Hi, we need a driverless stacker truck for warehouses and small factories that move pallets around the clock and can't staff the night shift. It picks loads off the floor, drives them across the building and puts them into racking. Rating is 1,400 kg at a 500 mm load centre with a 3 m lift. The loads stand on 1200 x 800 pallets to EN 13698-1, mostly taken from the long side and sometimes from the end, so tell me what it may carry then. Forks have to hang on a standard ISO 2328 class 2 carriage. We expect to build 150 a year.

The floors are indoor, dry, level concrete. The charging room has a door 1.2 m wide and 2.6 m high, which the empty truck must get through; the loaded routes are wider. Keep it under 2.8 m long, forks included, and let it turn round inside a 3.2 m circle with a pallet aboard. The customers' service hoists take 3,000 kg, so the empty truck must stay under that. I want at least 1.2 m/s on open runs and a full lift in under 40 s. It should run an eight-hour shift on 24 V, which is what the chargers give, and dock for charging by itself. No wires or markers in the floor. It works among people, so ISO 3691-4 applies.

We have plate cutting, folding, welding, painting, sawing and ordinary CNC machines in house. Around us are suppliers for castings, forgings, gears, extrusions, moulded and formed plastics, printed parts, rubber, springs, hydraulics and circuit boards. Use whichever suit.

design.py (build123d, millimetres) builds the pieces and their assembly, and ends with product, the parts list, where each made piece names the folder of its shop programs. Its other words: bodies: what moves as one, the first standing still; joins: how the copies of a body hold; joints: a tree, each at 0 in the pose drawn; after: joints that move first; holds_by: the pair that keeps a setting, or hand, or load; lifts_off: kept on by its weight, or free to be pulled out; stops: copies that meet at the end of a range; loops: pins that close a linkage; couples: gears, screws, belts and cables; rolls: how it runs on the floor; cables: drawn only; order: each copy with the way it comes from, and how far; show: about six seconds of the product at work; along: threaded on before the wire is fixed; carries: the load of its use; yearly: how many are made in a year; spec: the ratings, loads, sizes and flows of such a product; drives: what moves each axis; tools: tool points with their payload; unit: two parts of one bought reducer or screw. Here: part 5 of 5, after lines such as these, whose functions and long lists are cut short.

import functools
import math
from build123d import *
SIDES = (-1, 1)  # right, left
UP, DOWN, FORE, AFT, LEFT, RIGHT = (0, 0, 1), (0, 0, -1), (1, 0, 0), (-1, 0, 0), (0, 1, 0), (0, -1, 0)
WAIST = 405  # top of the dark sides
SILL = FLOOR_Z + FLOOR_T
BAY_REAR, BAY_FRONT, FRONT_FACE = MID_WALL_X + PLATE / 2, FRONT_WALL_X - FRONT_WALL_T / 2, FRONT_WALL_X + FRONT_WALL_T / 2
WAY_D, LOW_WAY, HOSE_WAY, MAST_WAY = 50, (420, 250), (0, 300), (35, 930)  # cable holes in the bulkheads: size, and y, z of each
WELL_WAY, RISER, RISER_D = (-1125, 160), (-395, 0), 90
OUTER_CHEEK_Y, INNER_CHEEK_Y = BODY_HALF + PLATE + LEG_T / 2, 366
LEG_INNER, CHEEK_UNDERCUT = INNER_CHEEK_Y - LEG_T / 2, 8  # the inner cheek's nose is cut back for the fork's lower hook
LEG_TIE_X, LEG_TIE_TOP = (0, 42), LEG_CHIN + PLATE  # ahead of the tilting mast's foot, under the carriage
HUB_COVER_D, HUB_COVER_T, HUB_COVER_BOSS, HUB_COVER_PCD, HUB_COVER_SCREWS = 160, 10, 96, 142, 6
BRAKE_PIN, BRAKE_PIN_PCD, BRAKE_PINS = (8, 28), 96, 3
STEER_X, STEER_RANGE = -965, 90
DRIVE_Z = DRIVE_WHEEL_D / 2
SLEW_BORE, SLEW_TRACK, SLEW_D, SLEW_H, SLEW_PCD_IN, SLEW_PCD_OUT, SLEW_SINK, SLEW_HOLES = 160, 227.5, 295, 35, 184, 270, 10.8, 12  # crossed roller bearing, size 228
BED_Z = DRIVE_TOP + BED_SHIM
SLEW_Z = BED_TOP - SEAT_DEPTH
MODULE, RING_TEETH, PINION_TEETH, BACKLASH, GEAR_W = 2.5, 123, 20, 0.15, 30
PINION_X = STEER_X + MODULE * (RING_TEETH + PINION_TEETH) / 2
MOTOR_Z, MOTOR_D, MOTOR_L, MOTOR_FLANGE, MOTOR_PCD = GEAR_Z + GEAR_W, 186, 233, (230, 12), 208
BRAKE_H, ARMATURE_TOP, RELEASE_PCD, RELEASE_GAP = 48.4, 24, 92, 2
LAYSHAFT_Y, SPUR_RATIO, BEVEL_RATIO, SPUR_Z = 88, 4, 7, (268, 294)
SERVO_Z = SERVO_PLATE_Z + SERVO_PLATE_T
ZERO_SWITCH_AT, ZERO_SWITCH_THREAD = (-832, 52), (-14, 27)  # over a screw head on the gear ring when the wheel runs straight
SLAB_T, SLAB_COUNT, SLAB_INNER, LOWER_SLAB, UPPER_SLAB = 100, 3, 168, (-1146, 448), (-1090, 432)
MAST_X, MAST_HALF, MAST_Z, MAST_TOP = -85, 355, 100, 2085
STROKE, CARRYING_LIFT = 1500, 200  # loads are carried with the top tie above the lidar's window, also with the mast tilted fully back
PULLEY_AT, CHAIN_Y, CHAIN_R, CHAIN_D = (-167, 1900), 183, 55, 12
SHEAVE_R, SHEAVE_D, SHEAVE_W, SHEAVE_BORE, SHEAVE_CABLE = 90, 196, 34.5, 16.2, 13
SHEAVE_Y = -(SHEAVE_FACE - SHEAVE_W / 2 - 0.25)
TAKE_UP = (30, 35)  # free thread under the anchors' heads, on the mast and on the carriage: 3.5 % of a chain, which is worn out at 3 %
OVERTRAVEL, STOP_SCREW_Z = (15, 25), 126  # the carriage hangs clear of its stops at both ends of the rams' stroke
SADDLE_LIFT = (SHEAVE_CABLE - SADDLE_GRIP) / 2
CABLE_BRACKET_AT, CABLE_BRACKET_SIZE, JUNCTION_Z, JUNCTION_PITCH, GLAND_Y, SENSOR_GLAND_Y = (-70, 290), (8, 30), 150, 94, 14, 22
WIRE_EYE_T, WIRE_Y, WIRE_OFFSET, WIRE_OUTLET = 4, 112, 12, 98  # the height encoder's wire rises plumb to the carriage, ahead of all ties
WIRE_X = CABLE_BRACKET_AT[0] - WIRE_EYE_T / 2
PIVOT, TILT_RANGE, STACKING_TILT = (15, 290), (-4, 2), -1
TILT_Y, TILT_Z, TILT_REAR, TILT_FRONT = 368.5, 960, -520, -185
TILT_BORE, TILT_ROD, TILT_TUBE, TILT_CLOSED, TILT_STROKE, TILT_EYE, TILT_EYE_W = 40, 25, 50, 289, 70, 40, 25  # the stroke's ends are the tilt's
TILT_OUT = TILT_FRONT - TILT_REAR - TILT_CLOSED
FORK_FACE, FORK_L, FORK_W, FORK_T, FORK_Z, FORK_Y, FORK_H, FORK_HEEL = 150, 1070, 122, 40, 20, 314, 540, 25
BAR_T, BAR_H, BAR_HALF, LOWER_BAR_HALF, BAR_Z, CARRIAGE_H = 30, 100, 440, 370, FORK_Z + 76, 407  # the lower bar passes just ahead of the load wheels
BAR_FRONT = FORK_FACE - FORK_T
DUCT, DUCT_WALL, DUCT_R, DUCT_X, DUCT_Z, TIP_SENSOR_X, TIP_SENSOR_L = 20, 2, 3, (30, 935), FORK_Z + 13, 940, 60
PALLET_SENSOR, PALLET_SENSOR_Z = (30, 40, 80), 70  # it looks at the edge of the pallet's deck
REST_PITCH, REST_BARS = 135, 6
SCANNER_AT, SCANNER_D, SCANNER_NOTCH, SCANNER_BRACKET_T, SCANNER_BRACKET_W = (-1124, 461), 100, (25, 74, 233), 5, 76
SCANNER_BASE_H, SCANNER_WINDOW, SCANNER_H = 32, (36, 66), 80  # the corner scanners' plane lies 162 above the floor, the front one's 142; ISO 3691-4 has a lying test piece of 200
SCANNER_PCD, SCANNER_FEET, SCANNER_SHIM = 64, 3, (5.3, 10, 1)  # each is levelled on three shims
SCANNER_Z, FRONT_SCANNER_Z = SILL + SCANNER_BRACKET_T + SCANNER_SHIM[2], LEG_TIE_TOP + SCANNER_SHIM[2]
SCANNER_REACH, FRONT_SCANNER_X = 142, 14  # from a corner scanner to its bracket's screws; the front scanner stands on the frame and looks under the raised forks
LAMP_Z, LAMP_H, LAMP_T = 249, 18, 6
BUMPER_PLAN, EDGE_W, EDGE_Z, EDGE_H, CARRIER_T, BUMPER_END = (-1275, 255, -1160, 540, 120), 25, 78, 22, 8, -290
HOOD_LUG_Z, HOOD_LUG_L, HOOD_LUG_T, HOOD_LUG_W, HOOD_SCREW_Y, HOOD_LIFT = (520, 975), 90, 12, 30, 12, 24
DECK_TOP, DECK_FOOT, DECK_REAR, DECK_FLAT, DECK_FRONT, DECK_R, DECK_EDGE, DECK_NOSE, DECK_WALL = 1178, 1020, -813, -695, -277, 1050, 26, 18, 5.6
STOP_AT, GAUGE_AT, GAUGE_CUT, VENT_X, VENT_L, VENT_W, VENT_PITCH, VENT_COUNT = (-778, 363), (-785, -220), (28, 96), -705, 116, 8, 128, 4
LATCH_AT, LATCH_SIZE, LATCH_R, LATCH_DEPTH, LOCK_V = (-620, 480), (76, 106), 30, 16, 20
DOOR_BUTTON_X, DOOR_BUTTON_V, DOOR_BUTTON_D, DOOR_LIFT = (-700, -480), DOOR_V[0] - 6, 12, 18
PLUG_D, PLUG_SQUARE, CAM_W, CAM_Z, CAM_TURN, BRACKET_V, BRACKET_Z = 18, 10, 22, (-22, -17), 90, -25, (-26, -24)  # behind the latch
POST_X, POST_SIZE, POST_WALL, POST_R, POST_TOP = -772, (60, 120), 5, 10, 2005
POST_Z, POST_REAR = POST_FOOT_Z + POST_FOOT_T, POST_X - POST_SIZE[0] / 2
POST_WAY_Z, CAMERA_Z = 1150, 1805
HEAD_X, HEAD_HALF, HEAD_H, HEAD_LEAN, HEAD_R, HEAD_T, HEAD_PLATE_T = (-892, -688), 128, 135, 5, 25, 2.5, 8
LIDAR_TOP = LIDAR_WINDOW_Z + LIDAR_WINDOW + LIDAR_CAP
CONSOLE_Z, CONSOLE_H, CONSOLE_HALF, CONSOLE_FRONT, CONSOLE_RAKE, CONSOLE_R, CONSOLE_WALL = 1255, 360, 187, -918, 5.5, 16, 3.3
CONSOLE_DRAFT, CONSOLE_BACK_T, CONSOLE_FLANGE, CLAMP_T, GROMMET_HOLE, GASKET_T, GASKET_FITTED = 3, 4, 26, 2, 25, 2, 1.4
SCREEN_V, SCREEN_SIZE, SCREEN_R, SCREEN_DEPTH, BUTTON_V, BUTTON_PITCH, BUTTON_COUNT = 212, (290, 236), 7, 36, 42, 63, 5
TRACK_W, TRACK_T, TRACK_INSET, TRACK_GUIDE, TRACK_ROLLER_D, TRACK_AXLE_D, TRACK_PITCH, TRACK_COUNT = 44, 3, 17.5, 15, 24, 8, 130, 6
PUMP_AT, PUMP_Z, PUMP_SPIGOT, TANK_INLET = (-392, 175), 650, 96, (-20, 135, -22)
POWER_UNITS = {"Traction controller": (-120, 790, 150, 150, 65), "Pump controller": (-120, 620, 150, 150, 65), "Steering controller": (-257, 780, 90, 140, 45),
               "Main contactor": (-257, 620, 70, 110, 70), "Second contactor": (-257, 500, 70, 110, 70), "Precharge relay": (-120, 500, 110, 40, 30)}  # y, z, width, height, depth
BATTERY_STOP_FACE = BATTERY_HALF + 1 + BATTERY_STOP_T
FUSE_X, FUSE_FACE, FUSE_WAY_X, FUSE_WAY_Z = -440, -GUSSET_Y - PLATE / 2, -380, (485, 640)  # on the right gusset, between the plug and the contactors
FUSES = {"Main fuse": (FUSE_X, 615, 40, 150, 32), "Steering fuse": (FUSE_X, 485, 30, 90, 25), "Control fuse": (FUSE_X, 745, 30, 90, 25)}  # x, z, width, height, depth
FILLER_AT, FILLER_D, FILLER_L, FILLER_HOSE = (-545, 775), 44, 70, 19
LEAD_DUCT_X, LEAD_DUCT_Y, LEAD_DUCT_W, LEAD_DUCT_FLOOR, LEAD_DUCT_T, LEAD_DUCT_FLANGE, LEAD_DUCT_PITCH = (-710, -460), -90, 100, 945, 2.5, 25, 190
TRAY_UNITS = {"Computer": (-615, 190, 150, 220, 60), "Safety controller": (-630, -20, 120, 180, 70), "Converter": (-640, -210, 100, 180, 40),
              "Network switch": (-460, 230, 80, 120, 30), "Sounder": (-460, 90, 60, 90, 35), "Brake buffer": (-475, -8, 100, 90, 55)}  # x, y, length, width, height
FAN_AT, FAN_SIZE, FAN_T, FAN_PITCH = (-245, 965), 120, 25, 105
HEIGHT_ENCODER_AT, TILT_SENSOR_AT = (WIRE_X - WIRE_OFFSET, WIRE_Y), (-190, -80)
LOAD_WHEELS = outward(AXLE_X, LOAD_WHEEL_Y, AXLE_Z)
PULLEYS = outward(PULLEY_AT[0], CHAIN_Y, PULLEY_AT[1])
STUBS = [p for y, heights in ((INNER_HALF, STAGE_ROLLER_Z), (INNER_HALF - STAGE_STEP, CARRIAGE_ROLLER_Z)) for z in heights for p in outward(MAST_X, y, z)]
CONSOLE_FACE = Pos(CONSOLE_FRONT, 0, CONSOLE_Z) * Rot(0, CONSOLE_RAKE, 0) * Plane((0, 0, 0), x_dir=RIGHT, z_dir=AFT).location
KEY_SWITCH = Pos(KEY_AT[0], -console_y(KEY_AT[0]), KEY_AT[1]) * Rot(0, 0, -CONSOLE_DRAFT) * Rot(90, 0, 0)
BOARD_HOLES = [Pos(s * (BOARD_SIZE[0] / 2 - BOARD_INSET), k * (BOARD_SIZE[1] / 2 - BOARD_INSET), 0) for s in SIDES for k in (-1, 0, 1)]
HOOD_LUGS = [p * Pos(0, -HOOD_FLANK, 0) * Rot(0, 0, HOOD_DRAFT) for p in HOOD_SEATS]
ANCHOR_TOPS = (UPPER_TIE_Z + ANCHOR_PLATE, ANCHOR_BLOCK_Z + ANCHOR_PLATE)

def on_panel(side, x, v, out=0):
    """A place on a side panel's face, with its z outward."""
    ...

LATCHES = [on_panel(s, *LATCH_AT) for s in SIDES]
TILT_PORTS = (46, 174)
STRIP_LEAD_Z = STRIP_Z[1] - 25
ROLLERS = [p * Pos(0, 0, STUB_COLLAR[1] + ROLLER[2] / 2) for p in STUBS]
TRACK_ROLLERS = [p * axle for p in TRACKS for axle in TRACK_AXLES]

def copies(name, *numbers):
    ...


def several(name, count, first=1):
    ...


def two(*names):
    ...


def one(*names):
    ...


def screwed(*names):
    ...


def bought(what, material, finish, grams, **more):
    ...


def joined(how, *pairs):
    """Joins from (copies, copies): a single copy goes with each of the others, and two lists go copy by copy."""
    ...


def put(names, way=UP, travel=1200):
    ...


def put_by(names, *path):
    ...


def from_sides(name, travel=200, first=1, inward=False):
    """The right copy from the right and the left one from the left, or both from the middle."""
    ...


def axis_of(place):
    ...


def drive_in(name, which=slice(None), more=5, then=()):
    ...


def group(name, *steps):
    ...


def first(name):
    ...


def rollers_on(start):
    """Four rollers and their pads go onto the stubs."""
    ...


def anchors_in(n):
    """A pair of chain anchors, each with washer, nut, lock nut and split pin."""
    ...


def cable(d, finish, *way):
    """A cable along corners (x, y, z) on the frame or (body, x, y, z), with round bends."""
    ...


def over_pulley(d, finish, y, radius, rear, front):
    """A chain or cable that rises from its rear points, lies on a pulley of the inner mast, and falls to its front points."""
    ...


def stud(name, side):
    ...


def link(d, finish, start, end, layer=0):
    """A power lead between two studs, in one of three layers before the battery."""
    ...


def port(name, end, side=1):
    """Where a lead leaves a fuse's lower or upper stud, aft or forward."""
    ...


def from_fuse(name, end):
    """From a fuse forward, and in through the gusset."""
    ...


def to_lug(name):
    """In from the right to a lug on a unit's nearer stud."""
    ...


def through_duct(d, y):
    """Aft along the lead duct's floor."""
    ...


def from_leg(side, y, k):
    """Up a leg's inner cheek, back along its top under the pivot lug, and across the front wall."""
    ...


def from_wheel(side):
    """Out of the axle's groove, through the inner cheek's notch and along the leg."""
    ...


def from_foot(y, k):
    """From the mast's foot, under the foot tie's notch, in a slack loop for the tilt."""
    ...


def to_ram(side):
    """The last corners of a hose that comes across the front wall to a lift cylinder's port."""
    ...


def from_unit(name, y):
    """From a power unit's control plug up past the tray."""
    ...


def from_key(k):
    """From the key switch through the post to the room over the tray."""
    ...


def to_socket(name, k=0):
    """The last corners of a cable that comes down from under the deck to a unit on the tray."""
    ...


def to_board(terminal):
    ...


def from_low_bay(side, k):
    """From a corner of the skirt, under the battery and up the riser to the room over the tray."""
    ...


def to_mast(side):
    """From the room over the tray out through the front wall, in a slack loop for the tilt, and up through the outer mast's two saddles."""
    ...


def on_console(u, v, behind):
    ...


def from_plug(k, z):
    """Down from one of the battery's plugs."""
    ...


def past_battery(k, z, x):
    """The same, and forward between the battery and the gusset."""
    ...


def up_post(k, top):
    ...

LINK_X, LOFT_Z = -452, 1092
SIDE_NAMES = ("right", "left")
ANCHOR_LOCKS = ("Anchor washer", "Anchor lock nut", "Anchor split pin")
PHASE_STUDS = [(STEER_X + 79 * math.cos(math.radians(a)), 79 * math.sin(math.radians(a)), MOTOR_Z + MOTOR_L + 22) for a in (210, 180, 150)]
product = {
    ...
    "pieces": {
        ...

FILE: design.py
        "Computer": bought("fanless navigation computer 24 V 45 W", "aluminium", "black paint", 2200),
        "Safety controller": bought("two-channel safety controller 24 V 12 W, with motion monitor, 2 A outputs, two of them current-controlled, and Ethernet", "PC", "yellow plastic", 850),
        "Converter": bought("isolated DC converter 24 V to 24 V, 300 W, with remote on input", "aluminium", "aluminium", 900),
        "Network switch": bought("Ethernet switch and Wi-Fi client 24 V 6 W", "steel", "blue paint", 400),
        "Brake buffer": bought("capacitor buffer module 24 V 5 A, 1 kJ, with ready contact", "aluminium", "aluminium", 600),
        "Sounder": bought("sounder 24 V 3 W", "ABS", "black plastic", 120),
    },
    "bodies": {
        "frame": one("Floor plate"),
        "steering": one("Slewing inner ring", "Gear ring", "Gearbox case", "Drive motor housing", "Drive motor stator", "Brake body", "Drive encoder", "Gear pin") + screwed("Gear screw", "Motor screw", "Zero mark screw", "Release screw"),
        "drive wheel": one("Gearbox hub", "Drive rim", "Drive tyre") + screwed("Wheel screw"),
        "layshaft": one("Gearbox layshaft"),
        "rotor": one("Drive motor rotor", "Gearbox input", "Brake disc"),
        "pinion": one("Steering servo shaft", "Steering pinion", "Pinion washer", "Pinion screw"),
        **{f"{side} wheel": [*(f"{name}-{n}" for name in ("Load wheel hub", "Load tyre", "Hub cover", "Wheel brake cup")), *several("Wheel bearing outer ring", 2, 2 * n - 1),
                             *several("Brake pin", BRAKE_PINS, BRAKE_PINS * (n - 1) + 1), *several("Cover screw", HUB_COVER_SCREWS, HUB_COVER_SCREWS * (n - 1) + 1)] for n, side in enumerate(SIDE_NAMES, 1)},
        "outer mast": one("Mast foot", "Upper tie", "Mast brace", "Upper brace", "Hose hoop", "Height encoder", "Tilt sensor") + several("Saddle screw", 4) + several("Tilt lug", 4) + copies("Anchor nut", 1, 2, 5, 6) + several("Pin screw", 4, 5)
        + two("Outer rail", "Rail rib", "Corner guard", "Pivot lug", "Pivot bush", "Front tilt pin", "Lift cylinder barrel", "Chain anchor", "Cable saddle", *ANCHOR_LOCKS)
        + screwed("Barrel screw", "Encoder screw"),
        "inner mast": one("Top tie", "Cross tie", "Foot tie", "Sheave axle") + two("Inner rail", "Lift cylinder ram", "Pulley pin", "Pulley bearing inner ring", "Chain keeper") + several("Bearing spacer", 4)
        + [c for name in ("Pulley hanger", "Roller stub", "Mast roller inner ring", "Pad shim", "Thrust pad", "Pad screw") for c in several(name, 4)] + screwed("Ram screw", "Pulley screw", "Stop screw"),
        "carriage": one("Upper fork bar", "Lower fork bar", "Backrest bow", "Backrest rail", "Cable bracket", "Junction box", "Wire eye", "Pallet sensor") + several("Backrest bar", REST_BARS)
        + copies("Cable saddle", 3) + copies("Saddle screw", 5, 6) + screwed("Junction screw", "Eye screw", "Pallet sensor screw") + [c for name in ANCHOR_LOCKS for c in copies(name, 3, 4)]
        + two("Carriage cheek", "Anchor block", "Fork", "Fork latch", "Cable duct", "Fork tip sensor", "Backrest tab") + copies("Chain anchor", 3, 4) + copies("Anchor nut", 3, 4, 7, 8)
        + [c for name in ("Roller stub", "Mast roller inner ring", "Pad shim", "Thrust pad", "Pad screw") for c in several(name, 4, 5)] + screwed("Backrest screw", "Duct screw", "Sensor screw"),
        **{f"roller {n}": [f"Mast roller-{n}"] for n in range(1, len(STUBS) + 1)},
        **{f"{side} pulley": [f"Chain pulley-{n}", f"Pulley bearing outer ring-{n}"] for n, side in enumerate(SIDE_NAMES, 1)},
        "sheave": one("Cable sheave"),
        **{f"{side} tilt {end}": [f"Tilt cylinder {end}-{n}"] for n, side in enumerate(SIDE_NAMES, 1) for end in ("barrel", "rod")},
        **{f"{side} door": [*(f"{name}-{n}" for name in ("Battery door", "Door latch", "Latch bracket")), *several("Door button", 2, 2 * n - 1), f"Latch screw-{2 * n - 1}"]
           for n, side in enumerate(SIDE_NAMES, 1)},
        **{f"{side} latch": [f"Latch plug-{n}", f"Latch cam-{n}", f"Latch screw-{2 * n}"] for n, side in enumerate(SIDE_NAMES, 1)},
        **{f"track roller {n}": [f"Track roller-{n}"] for n in range(1, len(TRACK_ROLLERS) + 1)},
    },
    "joins": [
        *joined("weld",  # MAG fillet welds on the frame, the mast stages and the carriage; TIG on the post and the covers
                ("Floor plate-1", one("Mid wall", "Front wall", "Rear plate") + two("Frame side", "Well wall", "Inner cheek")),
                ("Mid wall-1", one("Drive plate", "Battery shelf", "Post shelf") + two("Frame side", "Well wall", "Inner cheek", "Gusset", "Top rail")),
                ("Front wall-1", one("Battery shelf") + two("Frame side", "Inner cheek", "Gusset", "Top rail")),
                ("Drive plate-1", one("Rear plate") + two("Well wall")), ("Battery shelf-1", one("Battery stop") + two("Gusset", "Frame side")),
                (two("Well wall"), several("Sill counterweight", 4)), ("Mid wall-1", several("Sill counterweight", 4)), (two("Carriage cheek"), "Cable bracket-1"),
                (two("Side rail"), two("Frame side", "Outer cheek")), (two("Leg top"), two("Outer cheek", "Inner cheek", "Trunnion block")), (two("Inner cheek"), "Leg tie-1"),
                (two("Outer rail"), "Mast foot-1"), (two("Outer rail"), "Upper tie-1"), (two("Outer rail"), "Mast brace-1"), (two("Outer rail"), "Hose hoop-1"),
                (two("Outer rail"), "Upper brace-1"), (two("Rail rib"), "Mast brace-1"), (two("Rail rib"), "Upper tie-1"),
                (two("Outer rail"), two("Pivot lug", "Tilt lug", "Rail rib")), ("Mast brace-1", several("Tilt lug", 4)), ("Upper tie-1", two("Corner guard")),
                (two("Inner rail"), "Top tie-1"), (two("Inner rail"), "Cross tie-1"), (two("Inner rail"), "Foot tie-1"), (two("Inner rail"), several("Roller stub", 4)),
                ("Top tie-1", several("Pulley hanger", 4)), (two("Chain keeper"), several("Pulley hanger", 4)),
                (two("Carriage cheek"), "Upper fork bar-1"), (two("Carriage cheek"), "Lower fork bar-1"), (two("Carriage cheek"), two("Anchor block") + several("Roller stub", 4, 5)),
                ("Backrest bow-1", one("Backrest rail") + two("Backrest tab") + several("Backrest bar", REST_BARS)), ("Backrest rail-1", several("Backrest bar", REST_BARS)),
                ("Post-1", one("Post foot", "Post cap")), ("Head plate-1", "Head guard-1"), (copies("Battery door", 1, 1, 2, 2), several("Door button", 4))),
        *joined("press", (["Hub cover-1", "Load wheel hub-1", "Hub cover-2", "Load wheel hub-2"], several("Wheel bearing outer ring", 4)),
                (copies("Load wheel hub", *[1] * BRAKE_PINS, *[2] * BRAKE_PINS), several("Brake pin", 2 * BRAKE_PINS)), ("Gearbox case-1", "Gear pin-1"),
                (two("Chain pulley"), two("Pulley bearing outer ring")), (copies("Pulley bearing inner ring", 1, 1, 2, 2), several("Bearing spacer", 4)),
                (two("Pivot lug"), two("Pivot bush")), (several("Roller stub", 8), several("Mast roller inner ring", 8))),
        *joined("press", ("Drive motor rotor-1", "Gearbox input-1")),
        *joined("press", ("Valve block-1", one("Pump motor", "Oil tank"))),
        *joined("glue",  # polyurethane adhesive and foam tape
                ("Hood-1", one("Shield", "Light strip") + several("Hood lug", len(HOOD_LUGS))), ("Skirt-1", one("Waist band") + two("Corner lamp")), (two("Side rail"), two("Side trim")),
                ("Post-1", "Camera-1"), ("Screen case-1", one("Screen glass", "Screen gasket"))),
        *joined("glue", (two("Load wheel hub"), two("Load tyre")), ("Drive rim-1", "Drive tyre-1")),  # the treads are cast hot onto blasted, primed steel
        *joined("glue", ("Bumper carrier-1", "Safety edge-1")),
        *joined("snap", (copies("Axle", 1, 1, 2, 2), several("Axle circlip", 4))),
        *joined("clamp", ("Deck-1", "Battery gauge-1")),  # the gauge's own spring clamp is left undrawn
    ],
    "joints": [
        {"name": "steer", "type": "hinge", "on": "frame", "moves": "steering", "at": [STEER_X, 0, SLEW_Z + SLEW_H / 2], "axis": UP, "range": [-STEER_RANGE, STEER_RANGE]},
        {"name": "drive", "type": "hinge", "on": "steering", "moves": "drive wheel", "at": [STEER_X, 0, DRIVE_Z], "axis": LEFT},
        {"name": "layshaft", "type": "hinge", "on": "steering", "moves": "layshaft", "at": [STEER_X, LAYSHAFT_Y, SPUR_Z[0]], "axis": UP},
        {"name": "rotor", "type": "hinge", "on": "steering", "moves": "rotor", "at": [STEER_X, 0, MOTOR_Z], "axis": UP},
        {"name": "pinion", "type": "hinge", "on": "frame", "moves": "pinion", "at": [PINION_X, 0, SERVO_Z], "axis": UP},
        *({"name": f"{side} wheel", "type": "hinge", "on": "frame", "moves": f"{side} wheel", "at": p.position, "axis": LEFT} for side, p in zip(SIDE_NAMES, LOAD_WHEELS)),
        {"name": "tilt", "type": "hinge", "on": "frame", "moves": "outer mast", "at": [PIVOT[0], 0, PIVOT[1]], "axis": LEFT, "range": TILT_RANGE},
        {"name": "lift", "type": "slide", "on": "outer mast", "moves": "inner mast", "at": [MAST_X, 0, MAST_Z], "axis": UP, "range": [0, STROKE]},
        {"name": "carriage", "type": "slide", "on": "inner mast", "moves": "carriage", "at": [MAST_X, 0, BAR_Z], "axis": UP, "range": [-OVERTRAVEL[0], STROKE + OVERTRAVEL[1]]},
        *({"name": f"roller {n}", "type": "hinge", "on": "inner mast" if n <= 4 else "carriage", "moves": f"roller {n}", "at": p.position, "axis": LEFT} for n, p in enumerate(ROLLERS, 1)),
        *({"name": f"{side} pulley", "type": "hinge", "on": "inner mast", "moves": f"{side} pulley", "at": p.position, "axis": LEFT} for side, p in zip(SIDE_NAMES, PULLEYS)),
        {"name": "sheave", "type": "hinge", "on": "inner mast", "moves": "sheave", "at": [PULLEY_AT[0], SHEAVE_Y, PULLEY_AT[1]], "axis": LEFT},
        *({"name": f"{side} tilt barrel", "type": "hinge", "on": "frame", "moves": f"{side} tilt barrel", "at": [TILT_REAR, s * TILT_Y, TILT_Z], "axis": LEFT} for side, s in zip(SIDE_NAMES, SIDES)),
        *({"name": f"{side} tilt rod", "type": "slide", "on": f"{side} tilt barrel", "moves": f"{side} tilt rod", "at": [TILT_FRONT, s * TILT_Y, TILT_Z], "axis": FORE,
           "range": [-TILT_OUT, TILT_STROKE - TILT_OUT]} for side, s in zip(SIDE_NAMES, SIDES)),
        *({"name": f"{side} door", "type": "slide", "on": "frame", "moves": f"{side} door", "at": p.position, "axis": Plane(p).y_dir, "range": [0, DOOR_LIFT], "holds_by": "hand", "lifts_off": True,
           "after": {f"{side} latch": CAM_TURN}} for side, p in zip(SIDE_NAMES, LATCHES)),
        *({"name": f"{side} latch", "type": "hinge", "on": f"{side} door", "moves": f"{side} latch", "at": (p * Pos(0, LOCK_V, 0)).position, "axis": axis_of(p), "range": [0, CAM_TURN],
           "holds_by": [f"Latch plug-{n}", f"Door latch-{n}"]} for n, (side, p) in enumerate(zip(SIDE_NAMES, LATCHES), 1)),
        *({"name": f"track roller {n}", "type": "hinge", "on": "frame", "moves": f"track roller {n}", "at": p.position, "axis": FORE} for n, p in enumerate(TRACK_ROLLERS, 1)),
    ],
    "loops": [{"between": [f"{side} tilt rod", "outer mast"], "at": [TILT_FRONT, s * TILT_Y, TILT_Z], "axis": LEFT} for side, s in zip(SIDE_NAMES, SIDES)],
    "stops": [
        {"joint": "lift", "at": 0, "between": one("Inner rail", "Mast foot")},
        {"joint": "lift", "at": STROKE, "between": one("Lift cylinder ram", "Lift cylinder barrel")},
        {"joint": "carriage", "at": -OVERTRAVEL[0], "between": one("Carriage cheek", "Stop screw")},
        {"joint": "carriage", "at": STROKE + OVERTRAVEL[1], "between": ["Carriage cheek-1", "Pulley hanger-3"]},
        *({"joint": f"{side} latch", "at": at, "between": [f"Latch cam-{n}", f"Door latch-{n}"]} for n, side in enumerate(SIDE_NAMES, 1) for at in (0, CAM_TURN)),
        *({"joint": f"{side} door", "at": 0, "between": [f"Door button-{2 * n}", f"{side.title()} panel-1"]} for n, side in enumerate(SIDE_NAMES, 1)),
    ],

    "couples": [
        {"follows": "pinion", "drive": "steer", "ratio": -RING_TEETH / PINION_TEETH, "between": one("Steering pinion", "Gear ring")},
        {"follows": "layshaft", "drive": "drive", "ratio": -BEVEL_RATIO, "between": one("Gearbox layshaft", "Gearbox hub"), "unit": True},
        {"follows": "rotor", "drive": "layshaft", "ratio": -SPUR_RATIO, "between": one("Gearbox input", "Gearbox layshaft"), "unit": True},
        {"follows": "carriage", "drive": "lift", "ratio": 1, "cable": True},  # the chains lift the forks twice as far as the rams
    ],
    "rolls": {"along": FORE, "wheels": [["drive", "Drive tyre-1"], ["right wheel", "Load tyre-1"], ["left wheel", "Load tyre-2"]]},
    "drives": [
        {"joint": "drive", "by": one("Drive motor housing", "Drive motor rotor"), "rated": 245, "peak": 600, "speed": 640, "brake": True},  # 9.5 N m x 28 x 0.92; 1.4 m/s. Its spring brake alone parks the laden truck on a 5 % slope
        {"joint": "steer", "by": one("Steering servo", "Steering servo shaft"), "rated": 430, "peak": 1100, "speed": 84},  # 2.4 N m x 35 x 6.15 x 0.85
        {"joint": "lift", "by": one("Lift cylinder barrel", "Lift cylinder ram"), "rated": 40000, "peak": 40000, "speed": 50, "brake": True},  # two 40 mm rams at 180 bar, less friction; the brake is a check valve
        {"joint": "tilt", "by": one("Tilt cylinder barrel", "Tilt cylinder rod"), "rated": 16000, "peak": 16000, "speed": 1.5, "brake": True},  # two pulls of 12 kN, 0.67 m up; the brake is a counterbalance valve
    ],
    "tools": [{"on": "Fork-1", "at": [FORK_FACE + 500, 0, FORK_Z + FORK_T], "payload_kg": 1400}],
    "carries": [{"on": two("Fork"), "newtons": 13730}],
    "spec": {"size": [2495, 1080, LIDAR_TOP], "grams": 2650000, "volts": 24, "run_hours": 8},
    # Supply: battery 24 V 270 Ah -> main plug, which is the isolator -> 50 mm2 -> main fuse 300 A -> main contactor -> second contactor -> power rail, 300 A; the return is a cable,
    #   not the frame. The precharge relay lies across both contactors and fills the drives' capacitors before they close.
    #   The plugs and the fuses are side by side behind the right door, the oil filler behind the left. Only the lead duct crosses the battery.
    #   Power rail, 35 mm2 to each branch: traction controller (350 A peak) -> three 35 mm2 phases and encoder of the drive motor; pump controller (300 A peak) -> pump motor;
    #   steering fuse 60 A -> 10 mm2 -> steering controller (110 A peak) -> steering servo and its encoder. The charging contacts go to the battery's charge plug, which its
    #   protection keeps dead until a charger answers; the protection reports on CAN.
    #   Control rail, 24 V 12 A: control fuse 20 A, fed from the main fuse -> converter, which the key switch turns on -> computer, network switch, brake buffer, screen,
    #   lidar, camera and interface board. Four of the console's buttons report through the screen's cable; the fifth is the reset.
    #   Buffered rail, 24 V 5 A: brake buffer -> safety controller, its sensors and the load wheels' brakes, 90 W for 10 s after the supply is lost.
    #   Interface board, on CAN: outputs for the four valve coils (lift, lower, tilt back, tilt forward), whose currents it reads back, and for the lamps, the fan and the sounder;
    #   inputs for the zero switch, the fork tip sensors and the pallet sensor.
    #   Safety controller, inputs on two channels: both emergency stops, three scanners, the safety edge, the drive, steering and height encoders, the tilt sensor, the pressure
    #   sensor, the contactors' mirror contacts, the buffer's ready contact, the key and the reset. Ethernet joins it and the scanners to the computer.
    #   Its outputs: each contactor's coil, the precharge relay, torque off at each of the three drives, the three brakes' coils and each valve coil's plus.
    # Stopping: a stop brakes on a ramp, then takes the torque off, drops the motor's spring brake, closes the valves and opens both contactors; a welded contact bars the restart.
    #   The load wheels' brakes get their current on a ramp, and only with the forks below 600, where their 3.3 kN is half of what tips the laden truck; a supply loss
    #   changes nothing in that. Above 600 the motor's brake stops it alone, and slips before its wheel lifts. An open coil or an empty buffer limits the speed to 0.3 m/s.
    #   For towing, the key opens the motor's brake, or on a dead truck its release screws do; the load wheels are then free.
    # Tilt: the forks rise above 600 only with the mast 1 degree or more behind plumb, which takes up its sag. Above 600 it tilts no further forward than that, and if it
    #   drifts there, the truck stops and can only lower or tilt back. Ahead of plumb it travels at 0.3 m/s at most.
    # Travel: the scanners' fields follow speed, direction and steering angle, and curves stay under 0.4 m/s2. It allows 0.3 m/s with the forks above 600, and forks first with them
    #   below 400, where they hide the front scanner. No scanner sees the strip beside each leg, so each start follows 2 s of sounder and lamps, and no part of the truck
    #   passes 0.3 m/s in a pivot or over the first 1.5 m.
    # Lift pressure: the rated load is 134 bar at rest and up to 160 rising; lifting stops at 175. Each load is weighed as it is taken, by the mean of a short rise and fall, in
    #   which friction cancels; over 145 bar (1.1 x the rated load) it is set down again. A pallet taken by its end, 600 out, has the same moment at 1,200 kg, and its limit is 127 bar.
    #   Empty forks sink at 18 bar or more and the inner mast alone gives 8, so lowering stops under 12 bar, or when the forks stand: both mean slack chains.
    "cables": [
        *(over_pulley(CHAIN_D, "blackened steel", y, CHAIN_R, [("outer mast", PULLEY_AT[0] - CHAIN_R, y, ANCHOR_TOPS[0] + TAKE_UP[0] + 36)],
                      [("carriage", PULLEY_AT[0] + CHAIN_R, y, ANCHOR_TOPS[1] + TAKE_UP[1] + 36)])
          for s in SIDES for y in (s * CHAIN_Y - CHAIN_D / 2, s * CHAIN_Y + CHAIN_D / 2)),  # two leaf chains BL 544, each as two strands
        *(over_pulley(SHEAVE_CABLE, "#1d2833 rubber", y, SHEAVE_R, to_mast(s), [("carriage", CABLE_BRACKET_AT[0] - SADDLE_LIFT, y, JUNCTION_Z), ("carriage", BAR_FRONT - BAR_T - 58, SHEAVE_Y + s * GLAND_Y, JUNCTION_Z)])
          for s in SIDES for y in [SHEAVE_Y + s * SHEAVE_CABLE / 2]),
        *(cable(4, "black rubber", to_mast(s)[0], *to_board(terminal)) for terminal, s in (("right tip", -1), ("left tip", 1), ("pallet", 1))),
        *(cable(4, "black rubber", *[("carriage", *at) for at in ((x, y, JUNCTION_Z - 44), (x, y, 70), (x + 35, y + s * 35, 70), (x + 35, s * 240, 70), (FORK_FACE, s * 240, DUCT_Z + 5),
                                                                  (FORK_FACE + TIP_SENSOR_X, s * 240, DUCT_Z + 5))])
          for s in SIDES for x, y in [(BAR_FRONT - BAR_T - 20, SHEAVE_Y + s * SENSOR_GLAND_Y)]),
        cable(4, "black rubber", *[("carriage", *at) for x, z in [(BAR_FRONT - BAR_T - 20, PALLET_SENSOR_Z + 14)]
                                   for at in ((x, SHEAVE_Y, JUNCTION_Z - 44), (x, SHEAVE_Y, z), (BAR_FRONT + 14, SHEAVE_Y, z), (BAR_FRONT + 14, -PALLET_SENSOR[1] / 2, z))]),
        cable(1, "steel", ("outer mast", WIRE_X, WIRE_Y, MAST_Z + WIRE_OUTLET), ("carriage", WIRE_X, WIRE_Y, CABLE_BRACKET_AT[1] - 20)),
        cable(5, "yellow rubber", ("outer mast", HEIGHT_ENCODER_AT[0], WIRE_Y - 38, MAST_Z + 30), ("outer mast", HEIGHT_ENCODER_AT[0], 12, MAST_Z + 30), *from_foot(12, 1), *to_socket("Safety controller", 3)),
        cable(6, "black rubber", (FRONT_SCANNER_X, SCANNER_D / 2, FRONT_SCANNER_Z + SCANNER_BASE_H / 2), (FRONT_SCANNER_X, 80, FRONT_SCANNER_Z + SCANNER_BASE_H / 2),
              (28, 130, LEG_TIE_TOP + 3.5), (28, LEG_INNER - 6, LEG_TIE_TOP + 3.5), *from_leg(1, INNER_CHEEK_Y + 8, 1), *to_socket("Safety controller", 1)),
        cable(5, "yellow rubber", ("outer mast", TILT_SENSOR_AT[0], TILT_SENSOR_AT[1] + 35, MAST_Z + 20), ("outer mast", TILT_SENSOR_AT[0], -12, MAST_Z + 20), *from_foot(-12, -1)[2:],
              *to_socket("Safety controller", -1)),
        *(cable(3, "black rubber", *from_wheel(s), *to_socket("Safety controller", -3)) for s in SIDES),
        # hoses
        *(cable(13, "black rubber", (PUMP_AT[0] - 30 + 15 * s, PUMP_AT[1] - 70, PUMP_Z + 55), (PUMP_AT[0] - 30 + 15 * s, 22, PUMP_Z + 55), (RISER[0] - 10 + 10 * s, 18, HOSE_WAY[1] + 5),
                (-262, 10 * s, HOSE_WAY[1] + 5), *to_ram(s)) for s in SIDES),
        *(cable(9, "black rubber", (PUMP_AT[0] + 30, PUMP_AT[1] - 70, PUMP_Z + 25 + 15 * k), (PUMP_AT[0] + 30, 60, PUMP_Z + 25 + 15 * k), (-378 + 22 * k, 60, 1060 - 10 * k),
                (-378 + 22 * k, s * 260, 1060 - 10 * k), (TILT_REAR + x, s * TILT_Y, 1070 - 10 * k), (f"{side} tilt barrel", TILT_REAR + x, s * TILT_Y, TILT_Z + 35))
          for side, s in zip(SIDE_NAMES, SIDES) for k, x in enumerate(TILT_PORTS)),
        cable(FILLER_HOSE, "black rubber", *[(x, y, z) for x, y in [(FILLER_AT[0], BATTERY_STOP_FACE + FILLER_D / 2 + 3)] for z in (FILLER_AT[1] - FILLER_L / 2 - 20, 640)],
              *[(PUMP_AT[0] + TANK_INLET[0], y, PUMP_Z + TANK_INLET[2]) for y in (BATTERY_STOP_FACE + 12, PUMP_AT[1] + TANK_INLET[1])]),
        # power leads
        cable(13, "red rubber", *[at for x, y, z in [port("Main fuse", -1, -1)] for at in (*from_plug(3, z), (x - 40, y, z), (x, y, z))]),
        cable(13, "black rubber", *past_battery(2, 540, LINK_X), (LINK_X, -330, 450), *[at for x, y, z in [stud("Pump controller", 1)] for at in ((LINK_X, y, 450), (LINK_X, y, z), (x, y, z))]),
        cable(13, "red rubber", *from_fuse("Main fuse", 1), *to_lug("Main contactor")),
        link(13, "red rubber", stud("Main contactor", 1), stud("Second contactor", 1), 1),
        *(link(5, "red rubber", stud(name, -1), stud("Precharge relay", s), 2) for name, s in zip(("Second contactor", "Main contactor"), SIDES)),
        *(link(11, "red rubber", stud("Second contactor", -1), stud(name, -1)) for name in ("Traction controller", "Pump controller")),
        cable(11, "red rubber", *from_fuse("Steering fuse", 1), *to_lug("Second contactor")),
        cable(7, "red rubber", *from_fuse("Steering fuse", -1), (-345, -360, 520), (-345, -360, 780), *to_lug("Steering controller")),
        cable(7, "red rubber", port("Main fuse", 1), *[(FUSE_X + 42, *port(*end)[1:]) for end in (("Main fuse", 1), ("Control fuse", -1))], port("Control fuse", -1)),
        link(13, "black rubber", stud("Pump controller", 1), stud("Traction controller", 1)),
        link(7, "black rubber", stud("Pump controller", 1), stud("Steering controller", 1), 1),
        *(cable(11, "orange rubber", (-372, lane, 845), *through_duct(11, lane), (-880, 25 * k - 25, 920), ("steering", x + 30, y, 850), ("steering", x, y, z))
          for k, (x, y, z) in enumerate(PHASE_STUDS) for lane in [LEAD_DUCT_Y - 36 + 14 * k]),
        cable(7, "black rubber", (-372, LEAD_DUCT_Y + 16, 845), *through_duct(7, LEAD_DUCT_Y + 16), (-880, -60, 945), ("steering", STEER_X, 0, 860), ("steering", STEER_X, 0, MOTOR_Z + MOTOR_L + BRAKE_H + 26)),
        *(cable(11, colour, (-372, -47, 620 + 20 * s), (-372, -28, 620 + 20 * s), (-445, -28, 660 + 20 * s), (-445, 50 - 10 * s, 760), (-445, 50 - 10 * s, 985), (PUMP_AT[0], PUMP_AT[1] + s * 25, 990),
                (PUMP_AT[0], PUMP_AT[1] + s * 25, PUMP_Z + 303)) for s, colour in zip(SIDES, ("black rubber", "red rubber"))),
        cable(10, "orange rubber", (-358, -257, 830), (-358, -257, 875), (-358, LEAD_DUCT_Y + 36, 875), *through_duct(10, LEAD_DUCT_Y + 36), (PINION_X, 0, SERVO_Z + 340), (PINION_X, 0, SERVO_Z + 245)),
        *(cable(9, colour, (-1142, s * 40, SILL + 14), (-1128, s * 100, 160), (WELL_WAY[0], s * 255, WELL_WAY[1]), (-1112, s * 345, 239), (-1095, s * 395, 239), (-1045, s * 453, 239),
                *from_low_bay(s, -1)[:4], (x, s * 12, 239), (x, s * 12, WAIST + 25), (x, -120, WAIST + 6), (x, -330, WAIST + 6), *reversed(past_battery(k, 490 + 15 * k, x)))
          for k, (s, colour) in enumerate(zip(SIDES, ("black rubber", "red rubber"))) for x in [RISER[0] - 20 - 10 * k]),
        *(cable(5, colour, *start, (-385, y, 960), (-385, y, LOFT_Z - 10), *end) for colour, start, y, end in (
            ("red rubber", [at for x, y, z in [port("Control fuse", 1)] for way in [FUSE_WAY_X + 12]
                            for at in ((x, y, z), (way, y, z), (way, y, FUSE_WAY_Z[1] + 10), (way, -380, FUSE_WAY_Z[1] + 10), (way, -380, 860))], -182, to_socket("Converter", -1)),
            ("black rubber", [stud("Traction controller", 1), (LINK_X + 26, *stud("Traction controller", 1)[1:])], -170, to_socket("Converter", -2)),
            ("grey rubber", [*past_battery(4, 630, -440), (-440, -380, 860)], -176, to_board("battery")))),
        # control leads
        *(cable(5, "grey rubber", *reversed(to_socket(a, j)), *to_socket(b, k)) for a, j, b, k in (("Converter", 0, "Computer", -3), ("Converter", 1, "Brake buffer", -1),
                                                                                                  ("Converter", 2, "Network switch", -2), ("Computer", -2, "Network switch", -1),
                                                                                                  ("Safety controller", 3, "Network switch", 1), ("Brake buffer", 1, "Safety controller", -2))),
        *(cable(5, "grey rubber", *reversed(to_socket(name, k)), *to_board(to)) for name, k, to in (("Converter", 3, "supply"), ("Computer", -1, "computer"), ("Sounder", 0, "sounder"))),
        *(cable(5, colour, *from_unit(name, y + dy), *to_socket(*to)) for name, y in (("Traction controller", -36), ("Pump controller", -24), ("Steering controller", -208))
          for colour, dy, to in (("grey rubber", 0, ("Computer", 0)), ("yellow rubber", 5, ("Safety controller", -1)))),
        *(cable(5, "yellow rubber", *from_unit(name, y), *to_socket("Safety controller", -2)) for name, y in (("Main contactor", -208), ("Second contactor", -203), ("Precharge relay", -12))),
        *(cable(7, "yellow rubber", *start, (-735, y, 945), (-735, y, LOFT_Z), *to_socket("Safety controller", 0)) for start, y in (
            ([("steering", STEER_X + 15, 0, MOTOR_Z + MOTOR_L + BRAKE_H + 26), ("steering", STEER_X + 15, 0, 860), (-880, 30, 945)], 30),
            ([(PINION_X, 20, SERVO_Z + 245), (PINION_X, 20, 890)], 45))),
        *(cable(6, "black rubber", (PUMP_AT[0] + x, PUMP_AT[1] + 125, PUMP_Z + z), (PUMP_AT[0] + x, 312, PUMP_Z + z + 40), (-380, 300, LOFT_Z - 20), *to_socket("Safety controller", 2))
          for x, z in ((-35, 20), (-35, 60), (5, 20), (5, 60), (45, 40))),
        cable(6, "black rubber", *reversed(to_socket("Safety controller", 2)), *to_board("valves")),
        cable(3, "black rubber", (BAY_FRONT - 12, FAN_AT[0], FAN_AT[1] + FAN_SIZE / 2), (BAY_FRONT - 12, FAN_AT[0], LOFT_Z - 25), *to_board("fan")),
        cable(4, "black rubber", (*ZERO_SWITCH_AT, SERVO_Z + 42), (*ZERO_SWITCH_AT, 950), (-735, 62, 950), (-735, 62, LOFT_Z), *to_board("zero")),
        *(cable(6, "yellow rubber", (SCANNER_AT[0] + 35, s * (SCANNER_AT[1] - 35), SCANNER_Z + SCANNER_BASE_H / 2), (-1055, s * 392, SCANNER_Z + SCANNER_BASE_H / 2), (-1055, s * 392, 250), (-1046, s * 452, 250),
                *from_low_bay(s, 0), *to_socket("Safety controller", n)) for n, s in enumerate(SIDES)),
        *(cable(3, "black rubber", (-1040, s * 471, LAMP_Z - LAMP_H / 2), (-1046, s * 464, 222), (-1036, s * 452, 222), *from_low_bay(s, 1), *to_board("lamps")) for s in SIDES),
        cable(4, "yellow rubber", (-1090, 505, EDGE_Z + EDGE_H), (-1075, 490, 120), (-1036, 452, 120), (-1036, 452, 255), *from_low_bay(1, 0.5), *to_socket("Safety controller", 2)),
        *(cable(5, "yellow rubber", (STOP_AT[0], s * STOP_AT[1], DECK_TOP - 47), (STOP_AT[0], s * STOP_AT[1], 1110), (-690, s * 300, 1110), *to_socket("Safety controller", s)) for s in SIDES),
        cable(4, "grey rubber", (*GAUGE_AT, DECK_TOP - 28), (*GAUGE_AT, 1120), (-690, GAUGE_AT[1], 1120), *to_board("gauge")),
        cable(3, "black rubber", (-1136, 0, STRIP_LEAD_Z), (-1090, 0, STRIP_LEAD_Z + 18), (-1050, 100, 950), (-735, 100, 965), (-735, 100, LOFT_Z), *to_board("lamps")),
        cable(6, "black rubber", *reversed(to_socket("Network switch", 0)), *up_post(0, POST_TOP + HEAD_PLATE_T)),
        cable(5, "black rubber", *reversed(to_socket("Computer", 1)), *up_post(1, CAMERA_Z - 30), (POST_X - 12, 0, CAMERA_Z), (POST_REAR, 0, CAMERA_Z)),
        cable(6, "black rubber", *reversed(to_socket("Computer", 2)), *up_post(-1, CONSOLE_Z + SCREEN_V), (POST_REAR - 59, -7, CONSOLE_Z + SCREEN_V)),
        *(cable(3, "grey rubber", on_console(u / 8, SCREEN_V - 90, SCREEN_DEPTH - GASKET_FITTED), on_console(u / 8, SCREEN_V - 90, 65), on_console(u, BUTTON_V, 65), on_console(u, BUTTON_V, 34))
          for k in range(BUTTON_COUNT - 1) for u in [(k - (BUTTON_COUNT - 1) / 2) * BUTTON_PITCH]),
        cable(3, "yellow rubber", *[on_console((BUTTON_COUNT - 1) / 2 * BUTTON_PITCH, BUTTON_V, behind) for behind in (34, 55)], *from_key(1)[1:], *to_socket("Safety controller", 1)),
        *(cable(4, colour, *from_key(k), *to_socket(name, 1)) for colour, k, name in (("grey rubber", -1, "Converter"), ("yellow rubber", 1, "Safety controller"))),
    ],
    "order": [
        # the frame is welded and painted
        *first("Floor plate-1"), *put("Mid wall-1"), *put(two("Inner cheek", "Well wall")), *put(two("Sill counterweight")), *put(several("Sill counterweight", 2, 3)),
        *put("Rear plate-1"), *put("Drive plate-1"), *put("Front wall-1"), *put("Battery shelf-1"), *put("Battery stop-1"),
        *from_sides("Frame side"), *from_sides("Side rail"), *from_sides("Outer cheek"), *put(two("Leg top")), *put("Leg tie-1", FORE, 200),
        *put(two("Trunnion block")), *put(two("Top rail")), *from_sides("Gusset"), *put("Post shelf-1"),
        *put(two("Wall grommet", "Front grommet"), FORE, 40), *from_sides("Wall grommet", 40, 3, inward=True), *put(several("Wall grommet", 2, 5), RIGHT, 40), *put("Shelf grommet-1", UP, 40),
        # each load wheel is built with its brake and axle on the bench, and comes from below
        *(step for n, s in enumerate(SIDES, 1) for out, inward in [((0, s, 0), (0, -s, 0))] for step in (
            *group(f"hub {n}", first(f"Load wheel hub-{n}"), put(f"Load tyre-{n}", out, 150),  # the tread is cast in place
                   put(several("Brake pin", BRAKE_PINS, BRAKE_PINS * (n - 1) + 1), out, 50), put([f"Wheel bearing {r} ring-{2 * n}" for r in ("inner", "outer")], out, 50)),
            *group(f"hub cover {n}", first(f"Hub cover-{n}"), put([f"Wheel bearing {r} ring-{2 * n - 1}" for r in ("inner", "outer")], inward, 50)),
            *group(f"load wheel {n}", first(f"Axle-{n}"), put(f"Axle key-{n}", AFT, 30), put([f"Wheel brake-{n}", f"Wheel brake cup-{n}"], out, 120), put(f"@hub {n}", out, 150),
                   put(f"@hub cover {n}", inward, 80), drive_in("Cover screw", slice(HUB_COVER_SCREWS * (n - 1), HUB_COVER_SCREWS * n)),
                   put(f"Axle circlip-{2 * n - 1}", inward, 50), put(f"Axle circlip-{2 * n}", out, 50)),
            *put(f"@load wheel {n}", DOWN, 150))),
        *drive_in("Axle screw"),
        # counterweight
        *(step for name in ("Lower counterweight", "Upper counterweight") for k in range(SLAB_COUNT) for step in put(several(name, 2, 2 * k + 1))),
        *put(several("Tie rod", 4)), *put(several("Rod washer", 4), UP, 300), *put(several("Rod nut", 4), UP, 300),
        # the drive unit is built with its steering on the bench, and is lowered between the counterweights
        *group("drive wheel", first("Drive rim-1"), put("Drive tyre-1", RIGHT, 150)),  # the tread is cast in place
        *group("gearbox", first(one("Gearbox case", "Gearbox input", "Gearbox layshaft", "Gearbox hub")), put("Gear pin-1", UP, 40), put("@drive wheel", RIGHT, 200), drive_in("Wheel screw")),
        *group("steering servo", first("Servo plate-1"), put(one("Steering servo", "Steering servo shaft"), UP, 100), drive_in("Servo screw"), put("Steering pinion-1", DOWN, 60),
               put("Pinion washer-1", DOWN, 30), drive_in("Pinion screw"), put("Zero switch-1", UP, 100), put("Switch nut-1", UP, 100)),
        *group("drive unit", first("Drive carrier-1"), put(one("Slewing outer ring", "Slewing inner ring"), UP, 100), drive_in("Ring screw"), put("@gearbox", DOWN, 150),
               put("Gear ring-1", UP, 100), drive_in("Gear screw"), drive_in("Zero mark screw"),
               put(one("Drive motor housing", "Drive motor stator", "Drive motor rotor", "Brake body", "Brake disc", "Drive encoder"), UP, 200), drive_in("Motor screw"), drive_in("Release screw"),
               put(two("Servo post"), UP, 100), put("@steering servo", UP, 100), drive_in("Servo plate screw")),
        *put(several("Carrier shim", 4), UP, 700), *put_by("@drive unit", (0, 0, BED_Z + 4), (-110, 0, 0), (0, 0, 60), (-500, 0, 0)), *drive_in("Carrier screw"),
        *put("Tail counterweight-1", UP, 500), *drive_in("Tail screw"),
        # power pack and controllers
        *put(one("Valve block", "Pump motor", "Oil tank")), *drive_in("Pump screw"),
        *group("power plate", first("Power plate-1"), put(one(*POWER_UNITS), AFT, 100), drive_in("Controller screw", slice(2 * len(POWER_UNITS)))),
        *put("@power plate"), *drive_in("Power plate screw", more=120, then=[(0, 0, 800)]), *put_by("Fan-1", (-30, 0, 0), (0, 0, 300)), *drive_in("Fan screw"),
        *put(one(*FUSES), RIGHT, 200), *put("Oil filler-1", LEFT, 200), *drive_in("Controller screw", slice(2 * len(POWER_UNITS), None)), *drive_in("Filler screw"),
        *(step for n in (1, 2) for step in put([f"Roller track-{n}", *several("Track roller", TRACK_COUNT, TRACK_COUNT * (n - 1) + 1)], RIGHT, 900)), *drive_in("Track screw", more=40),
        # outer mast
        *group("outer mast", first("Mast foot-1"), put(two("Outer rail"), UP, 100), from_sides("Rail rib"), put(two("Tilt lug"), AFT, 200),
               put(one("Mast brace", "Upper brace", "Upper tie", "Hose hoop"), AFT, 300),
               from_sides("Tilt lug", first=3), from_sides("Pivot lug"), put(two("Corner guard"), AFT, 200),
               *(put([f"Pivot bush-{n}", f"Pivot ball-{n}"], (0, s, 0), 100) for n, s in enumerate(SIDES, 1)),
               put(two("Lift cylinder barrel", "Lift cylinder ram"), UP, 2100), drive_in("Barrel screw"), put(one("Height encoder", "Tilt sensor"), UP, 200), drive_in("Encoder screw"),
               put(two("Cable saddle"), AFT, 100), drive_in("Saddle screw", slice(4))),
        # carriage
        *(step for n in range(1, 5) for step in group(f"anchor {n}", first(f"Chain anchor-{n}"), put(f"Anchor nut-{n}", DOWN, 150))),
        *group("carriage", first("Upper fork bar-1"), put(two("Carriage cheek"), AFT, 200), put("Lower fork bar-1", FORE, 200), from_sides("Anchor block", 100, inward=True),
               put("Cable bracket-1", UP, 400), from_sides("Roller stub", 100, 5), from_sides("Roller stub", 100, 7), put(one("Junction box", "Wire eye") + copies("Cable saddle", 3), AFT, 30),
               drive_in("Junction screw"), drive_in("Eye screw"), drive_in("Saddle screw", slice(4, 6)), put("Pallet sensor-1", FORE, 50), drive_in("Pallet sensor screw"), rollers_on(5), anchors_in(3)),
        # inner mast
        *(step for n, s in enumerate(SIDES, 1) for step in group(
            f"pulley {n}", first(f"Chain pulley-{n}"), put([f"Pulley bearing {r} ring-{n}" for r in ("inner", "outer")], (0, s, 0), 60),
            put(f"Bearing spacer-{2 * n - 1}", (0, -s, 0), 50), put(f"Bearing spacer-{2 * n}", (0, s, 0), 50))),
        *(step for n, s in enumerate(SIDES, 1) for step in group(
            f"hangers {n}", first(f"Chain keeper-{n}"), put(f"Pulley hanger-{n}", (0, -s, 0), 50), put(f"Pulley hanger-{n + 2}", (0, s, 0), 50))),
        *group("inner mast", first("Top tie-1"), put("@hangers 1", DOWN, 200), put("@hangers 2", DOWN, 200), put(two("Inner rail"), FORE, 200), put(one("Cross tie", "Foot tie"), AFT, 200),
               from_sides("Roller stub", 100), from_sides("Roller stub", 100, 3), rollers_on(1), put("@pulley 1", AFT, 200), put("Pulley pin-1", LEFT, 100),
               put("Cable sheave-1", AFT, 250), put("Sheave axle-1", LEFT, 80), put("@pulley 2", AFT, 200), put("Pulley pin-2", RIGHT, 100), drive_in("Pulley screw"),
               put("@carriage", DOWN, 700), drive_in("Stop screw")),
        *group("mast", first("@outer mast"), anchors_in(1), put("@inner mast", UP, 2100), drive_in("Ram screw")),
        # the tilt cylinders, then the mast by crane
        *(step for n in (1, 2) for step in put([f"Tilt cylinder barrel-{n}", f"Tilt cylinder rod-{n}"], FORE, 500)), *put(several("Tilt sleeve", 4), UP, 200),
        *from_sides("Rear tilt pin"), *drive_in("Pin screw", slice(4)),
        *(step for n, s in enumerate(SIDES, 1) for step in group(f"trunnion {n}", first(f"Trunnion pin-{n}"), put(f"Trunnion shim-{n}", (0, -s, 0), 100))),
        *put_by("@mast", (0, 0, 40), (600, 0, 0)), *put("@trunnion 1", RIGHT, 200), *put("@trunnion 2", LEFT, 200), *drive_in("Boss screw"), *from_sides("Front tilt pin"), *drive_in("Pin screw", slice(4, 8)),
        *put(several("Scanner shim", SCANNER_FEET, 2 * SCANNER_FEET + 1), UP, 600), *put(["Scanner base-3", "Scanner optics-3"], UP, 600), *drive_in("Front scanner screw"),
        # forks and backrest
        *(step for n, s in enumerate(SIDES, 1) for step in (
            *group(f"fork {n}", first(f"Fork-{n}"), put([f"Cable duct-{n}", f"Fork tip sensor-{n}"], (0, -s, 0), 60),
                   drive_in("Duct screw", slice(3 * n - 3, 3 * n), DUCT + 5), drive_in("Sensor screw", slice(2 * n - 2, 2 * n))),
            *put(f"@fork {n}", (0, s, 0), 400))),
        *put(two("Fork latch"), UP, 100),
        *group("backrest", first("Backrest bow-1"), put("Backrest rail-1", FORE, 100), put(several("Backrest bar", REST_BARS), FORE, 100), from_sides("Backrest tab", 100, inward=True)),
        *put("@backrest", FORE, 300), *drive_in("Backrest screw"),
        # battery, controls and post
        *put("Battery-1", RIGHT, 1000), *put_by("Battery keeper-1", (0, -10, 0), (0, 0, 30), (0, -200, 0)), *drive_in("Keeper screw"), *drive_in("Battery screw"),
        *group("control tray", first("Control tray-1"), put(one(*TRAY_UNITS), UP, 100), drive_in("Unit screw"), put(several("Board spacer", len(BOARD_HOLES)), UP, 50), put("Interface board-1", UP, 100),
               drive_in("Board screw"), put("Lead duct-1", DOWN, 100), drive_in("Lead duct screw")),
        *put("@control tray"), *drive_in("Tray screw"),
        *group("post", first("Post-1"), put("Post foot-1", DOWN, 50), put("Post cap-1", UP, 50), put("Grommet-1", FORE, 30), put("Grommet-2", AFT, 30)),
        *put("@post"), *drive_in("Post screw"),
        # skirt, scanners and bumper
        *put("Charging contacts-1", AFT, 100), *put("Skirt-1", AFT, 500), *put(two("Skirt shim"), UP, 150), *put(several("Skirt washer", 4), AFT, 30), *from_sides("Skirt washer", 30, 5),
        *drive_in("Skirt screw"), *put("Waist band-1", AFT, 300),
        *(step for n, s in enumerate(SIDES, 1) for step in (
            *group(f"scanner {n}", first([f"Scanner base-{n}", f"Scanner optics-{n}"]), put(several("Scanner shim", SCANNER_FEET, SCANNER_FEET * (n - 1) + 1), DOWN, 30),
                   put(f"Scanner bracket-{n}", DOWN, 60), drive_in("Scanner screw", slice(SCANNER_FEET * (n - 1), SCANNER_FEET * n))),
            *put(f"@scanner {n}", (-1, s, 0), 250), *put(f"Corner lamp-{n}", (-1, s, 0), 100))),
        *drive_in("Bracket screw"), *from_sides("Side trim"),
        *group("bumper", first("Bumper carrier-1"), put("Safety edge-1", UP, 60)), *put("@bumper", DOWN, 100), *drive_in("Bumper screw"), *drive_in("Charger screw"),
        # covers, console and head
        *group("deck", first("Deck-1"), put("Battery gauge-1", UP, 60), put(two("Stop collar"), UP, 60), put(two("Emergency stop"), UP, 80), put(two("Panel nut"), DOWN, 80)),
        *put("@deck"),
        *group("hood", first("Hood-1"), from_sides("Hood lug", 100, inward=True), from_sides("Hood lug", 100, 3, inward=True), put(one("Shield", "Light strip"), AFT, 100)),
        *put_by("@hood", (0, 0, HOOD_LIFT), (-600, 0, 0)), *(step for k, s in enumerate(SIDES) for step in drive_in("Hood screw", slice(k, None, 2), then=[(0, s * 200, 0)])),
        *(step for n, (s, panel) in enumerate(zip(SIDES, one("Right panel", "Left panel")), 1) for way in [axis_of(on_panel(s, 0, 0))] for back in [[-v for v in way]] for step in (
            *group(f"door {n}", first(f"Battery door-{n}"), put(several("Door button", 2, 2 * n - 1), back, 30), put([f"Door latch-{n}", f"Latch plug-{n}"], way, 60),
                   put(f"Latch bracket-{n}", back, 60), drive_in("Latch screw", slice(2 * n - 2, 2 * n - 1))),
            *group(f"side {n}", first(panel), put_by(f"@door {n}", Plane(LATCHES[n - 1]).y_dir * DOOR_LIFT, Vector(way) * 60), put(f"Latch cam-{n}", back, 60),
                   drive_in("Latch screw", slice(2 * n - 1, 2 * n))),
            *put(f"@side {n}", (0, s, 0), 200))),
        *drive_in("Panel screw"),
        *(step for way in [axis_of(CONSOLE_FACE)] for back in [[-v for v in way]] for step in group(
            "console", first("Console-1"), put(several("Push button", 4) + one("Halt button"), way, 60), put(several("Panel nut", BUTTON_COUNT, 3), back, 130),
            put("Key switch-1", axis_of(KEY_SWITCH), 60), put(f"Panel nut-{BUTTON_COUNT + 3}", -Vector(axis_of(KEY_SWITCH)), 60),
            put("Screen gasket-1", way, 100), put(one("Screen case", "Screen glass"), way, 100), put(two("Screen clamp"), back, 130), drive_in("Screen screw", more=80))),
        *put("Console back-1", AFT, 100), *drive_in("Console screw"), *put("@console", AFT, 300), *drive_in("Case screw"), *put("Camera-1", AFT, 100),
        *group("head", first("Head plate-1"), put("Head guard-1", UP, 200)), *put("@head", UP, 200), *drive_in("Head screw"), *put("Navigation lidar-1", UP, 200), *drive_in("Lidar screw"),
    ],
    "show": [
        {"move": {"steer": 60}, "seconds": 0.7}, {"move": {"steer": 0}, "seconds": 0.6},
        {"move": {"roll": 600}, "seconds": 1.1},
        {"move": {"lift": CARRYING_LIFT, "tilt": TILT_RANGE[0]}, "seconds": 0.8},
        {"move": {"roll": 0}, "seconds": 1.1},
        {"move": {"steer": -STEER_RANGE, "tilt": STACKING_TILT}, "seconds": 0.7},
        {"move": {"lift": STROKE, "steer": 0}, "seconds": 1.8},
        {"move": {"lift": 0}, "seconds": 1.4}, {"move": {"tilt": 0}, "seconds": 0.3},
    ],
}
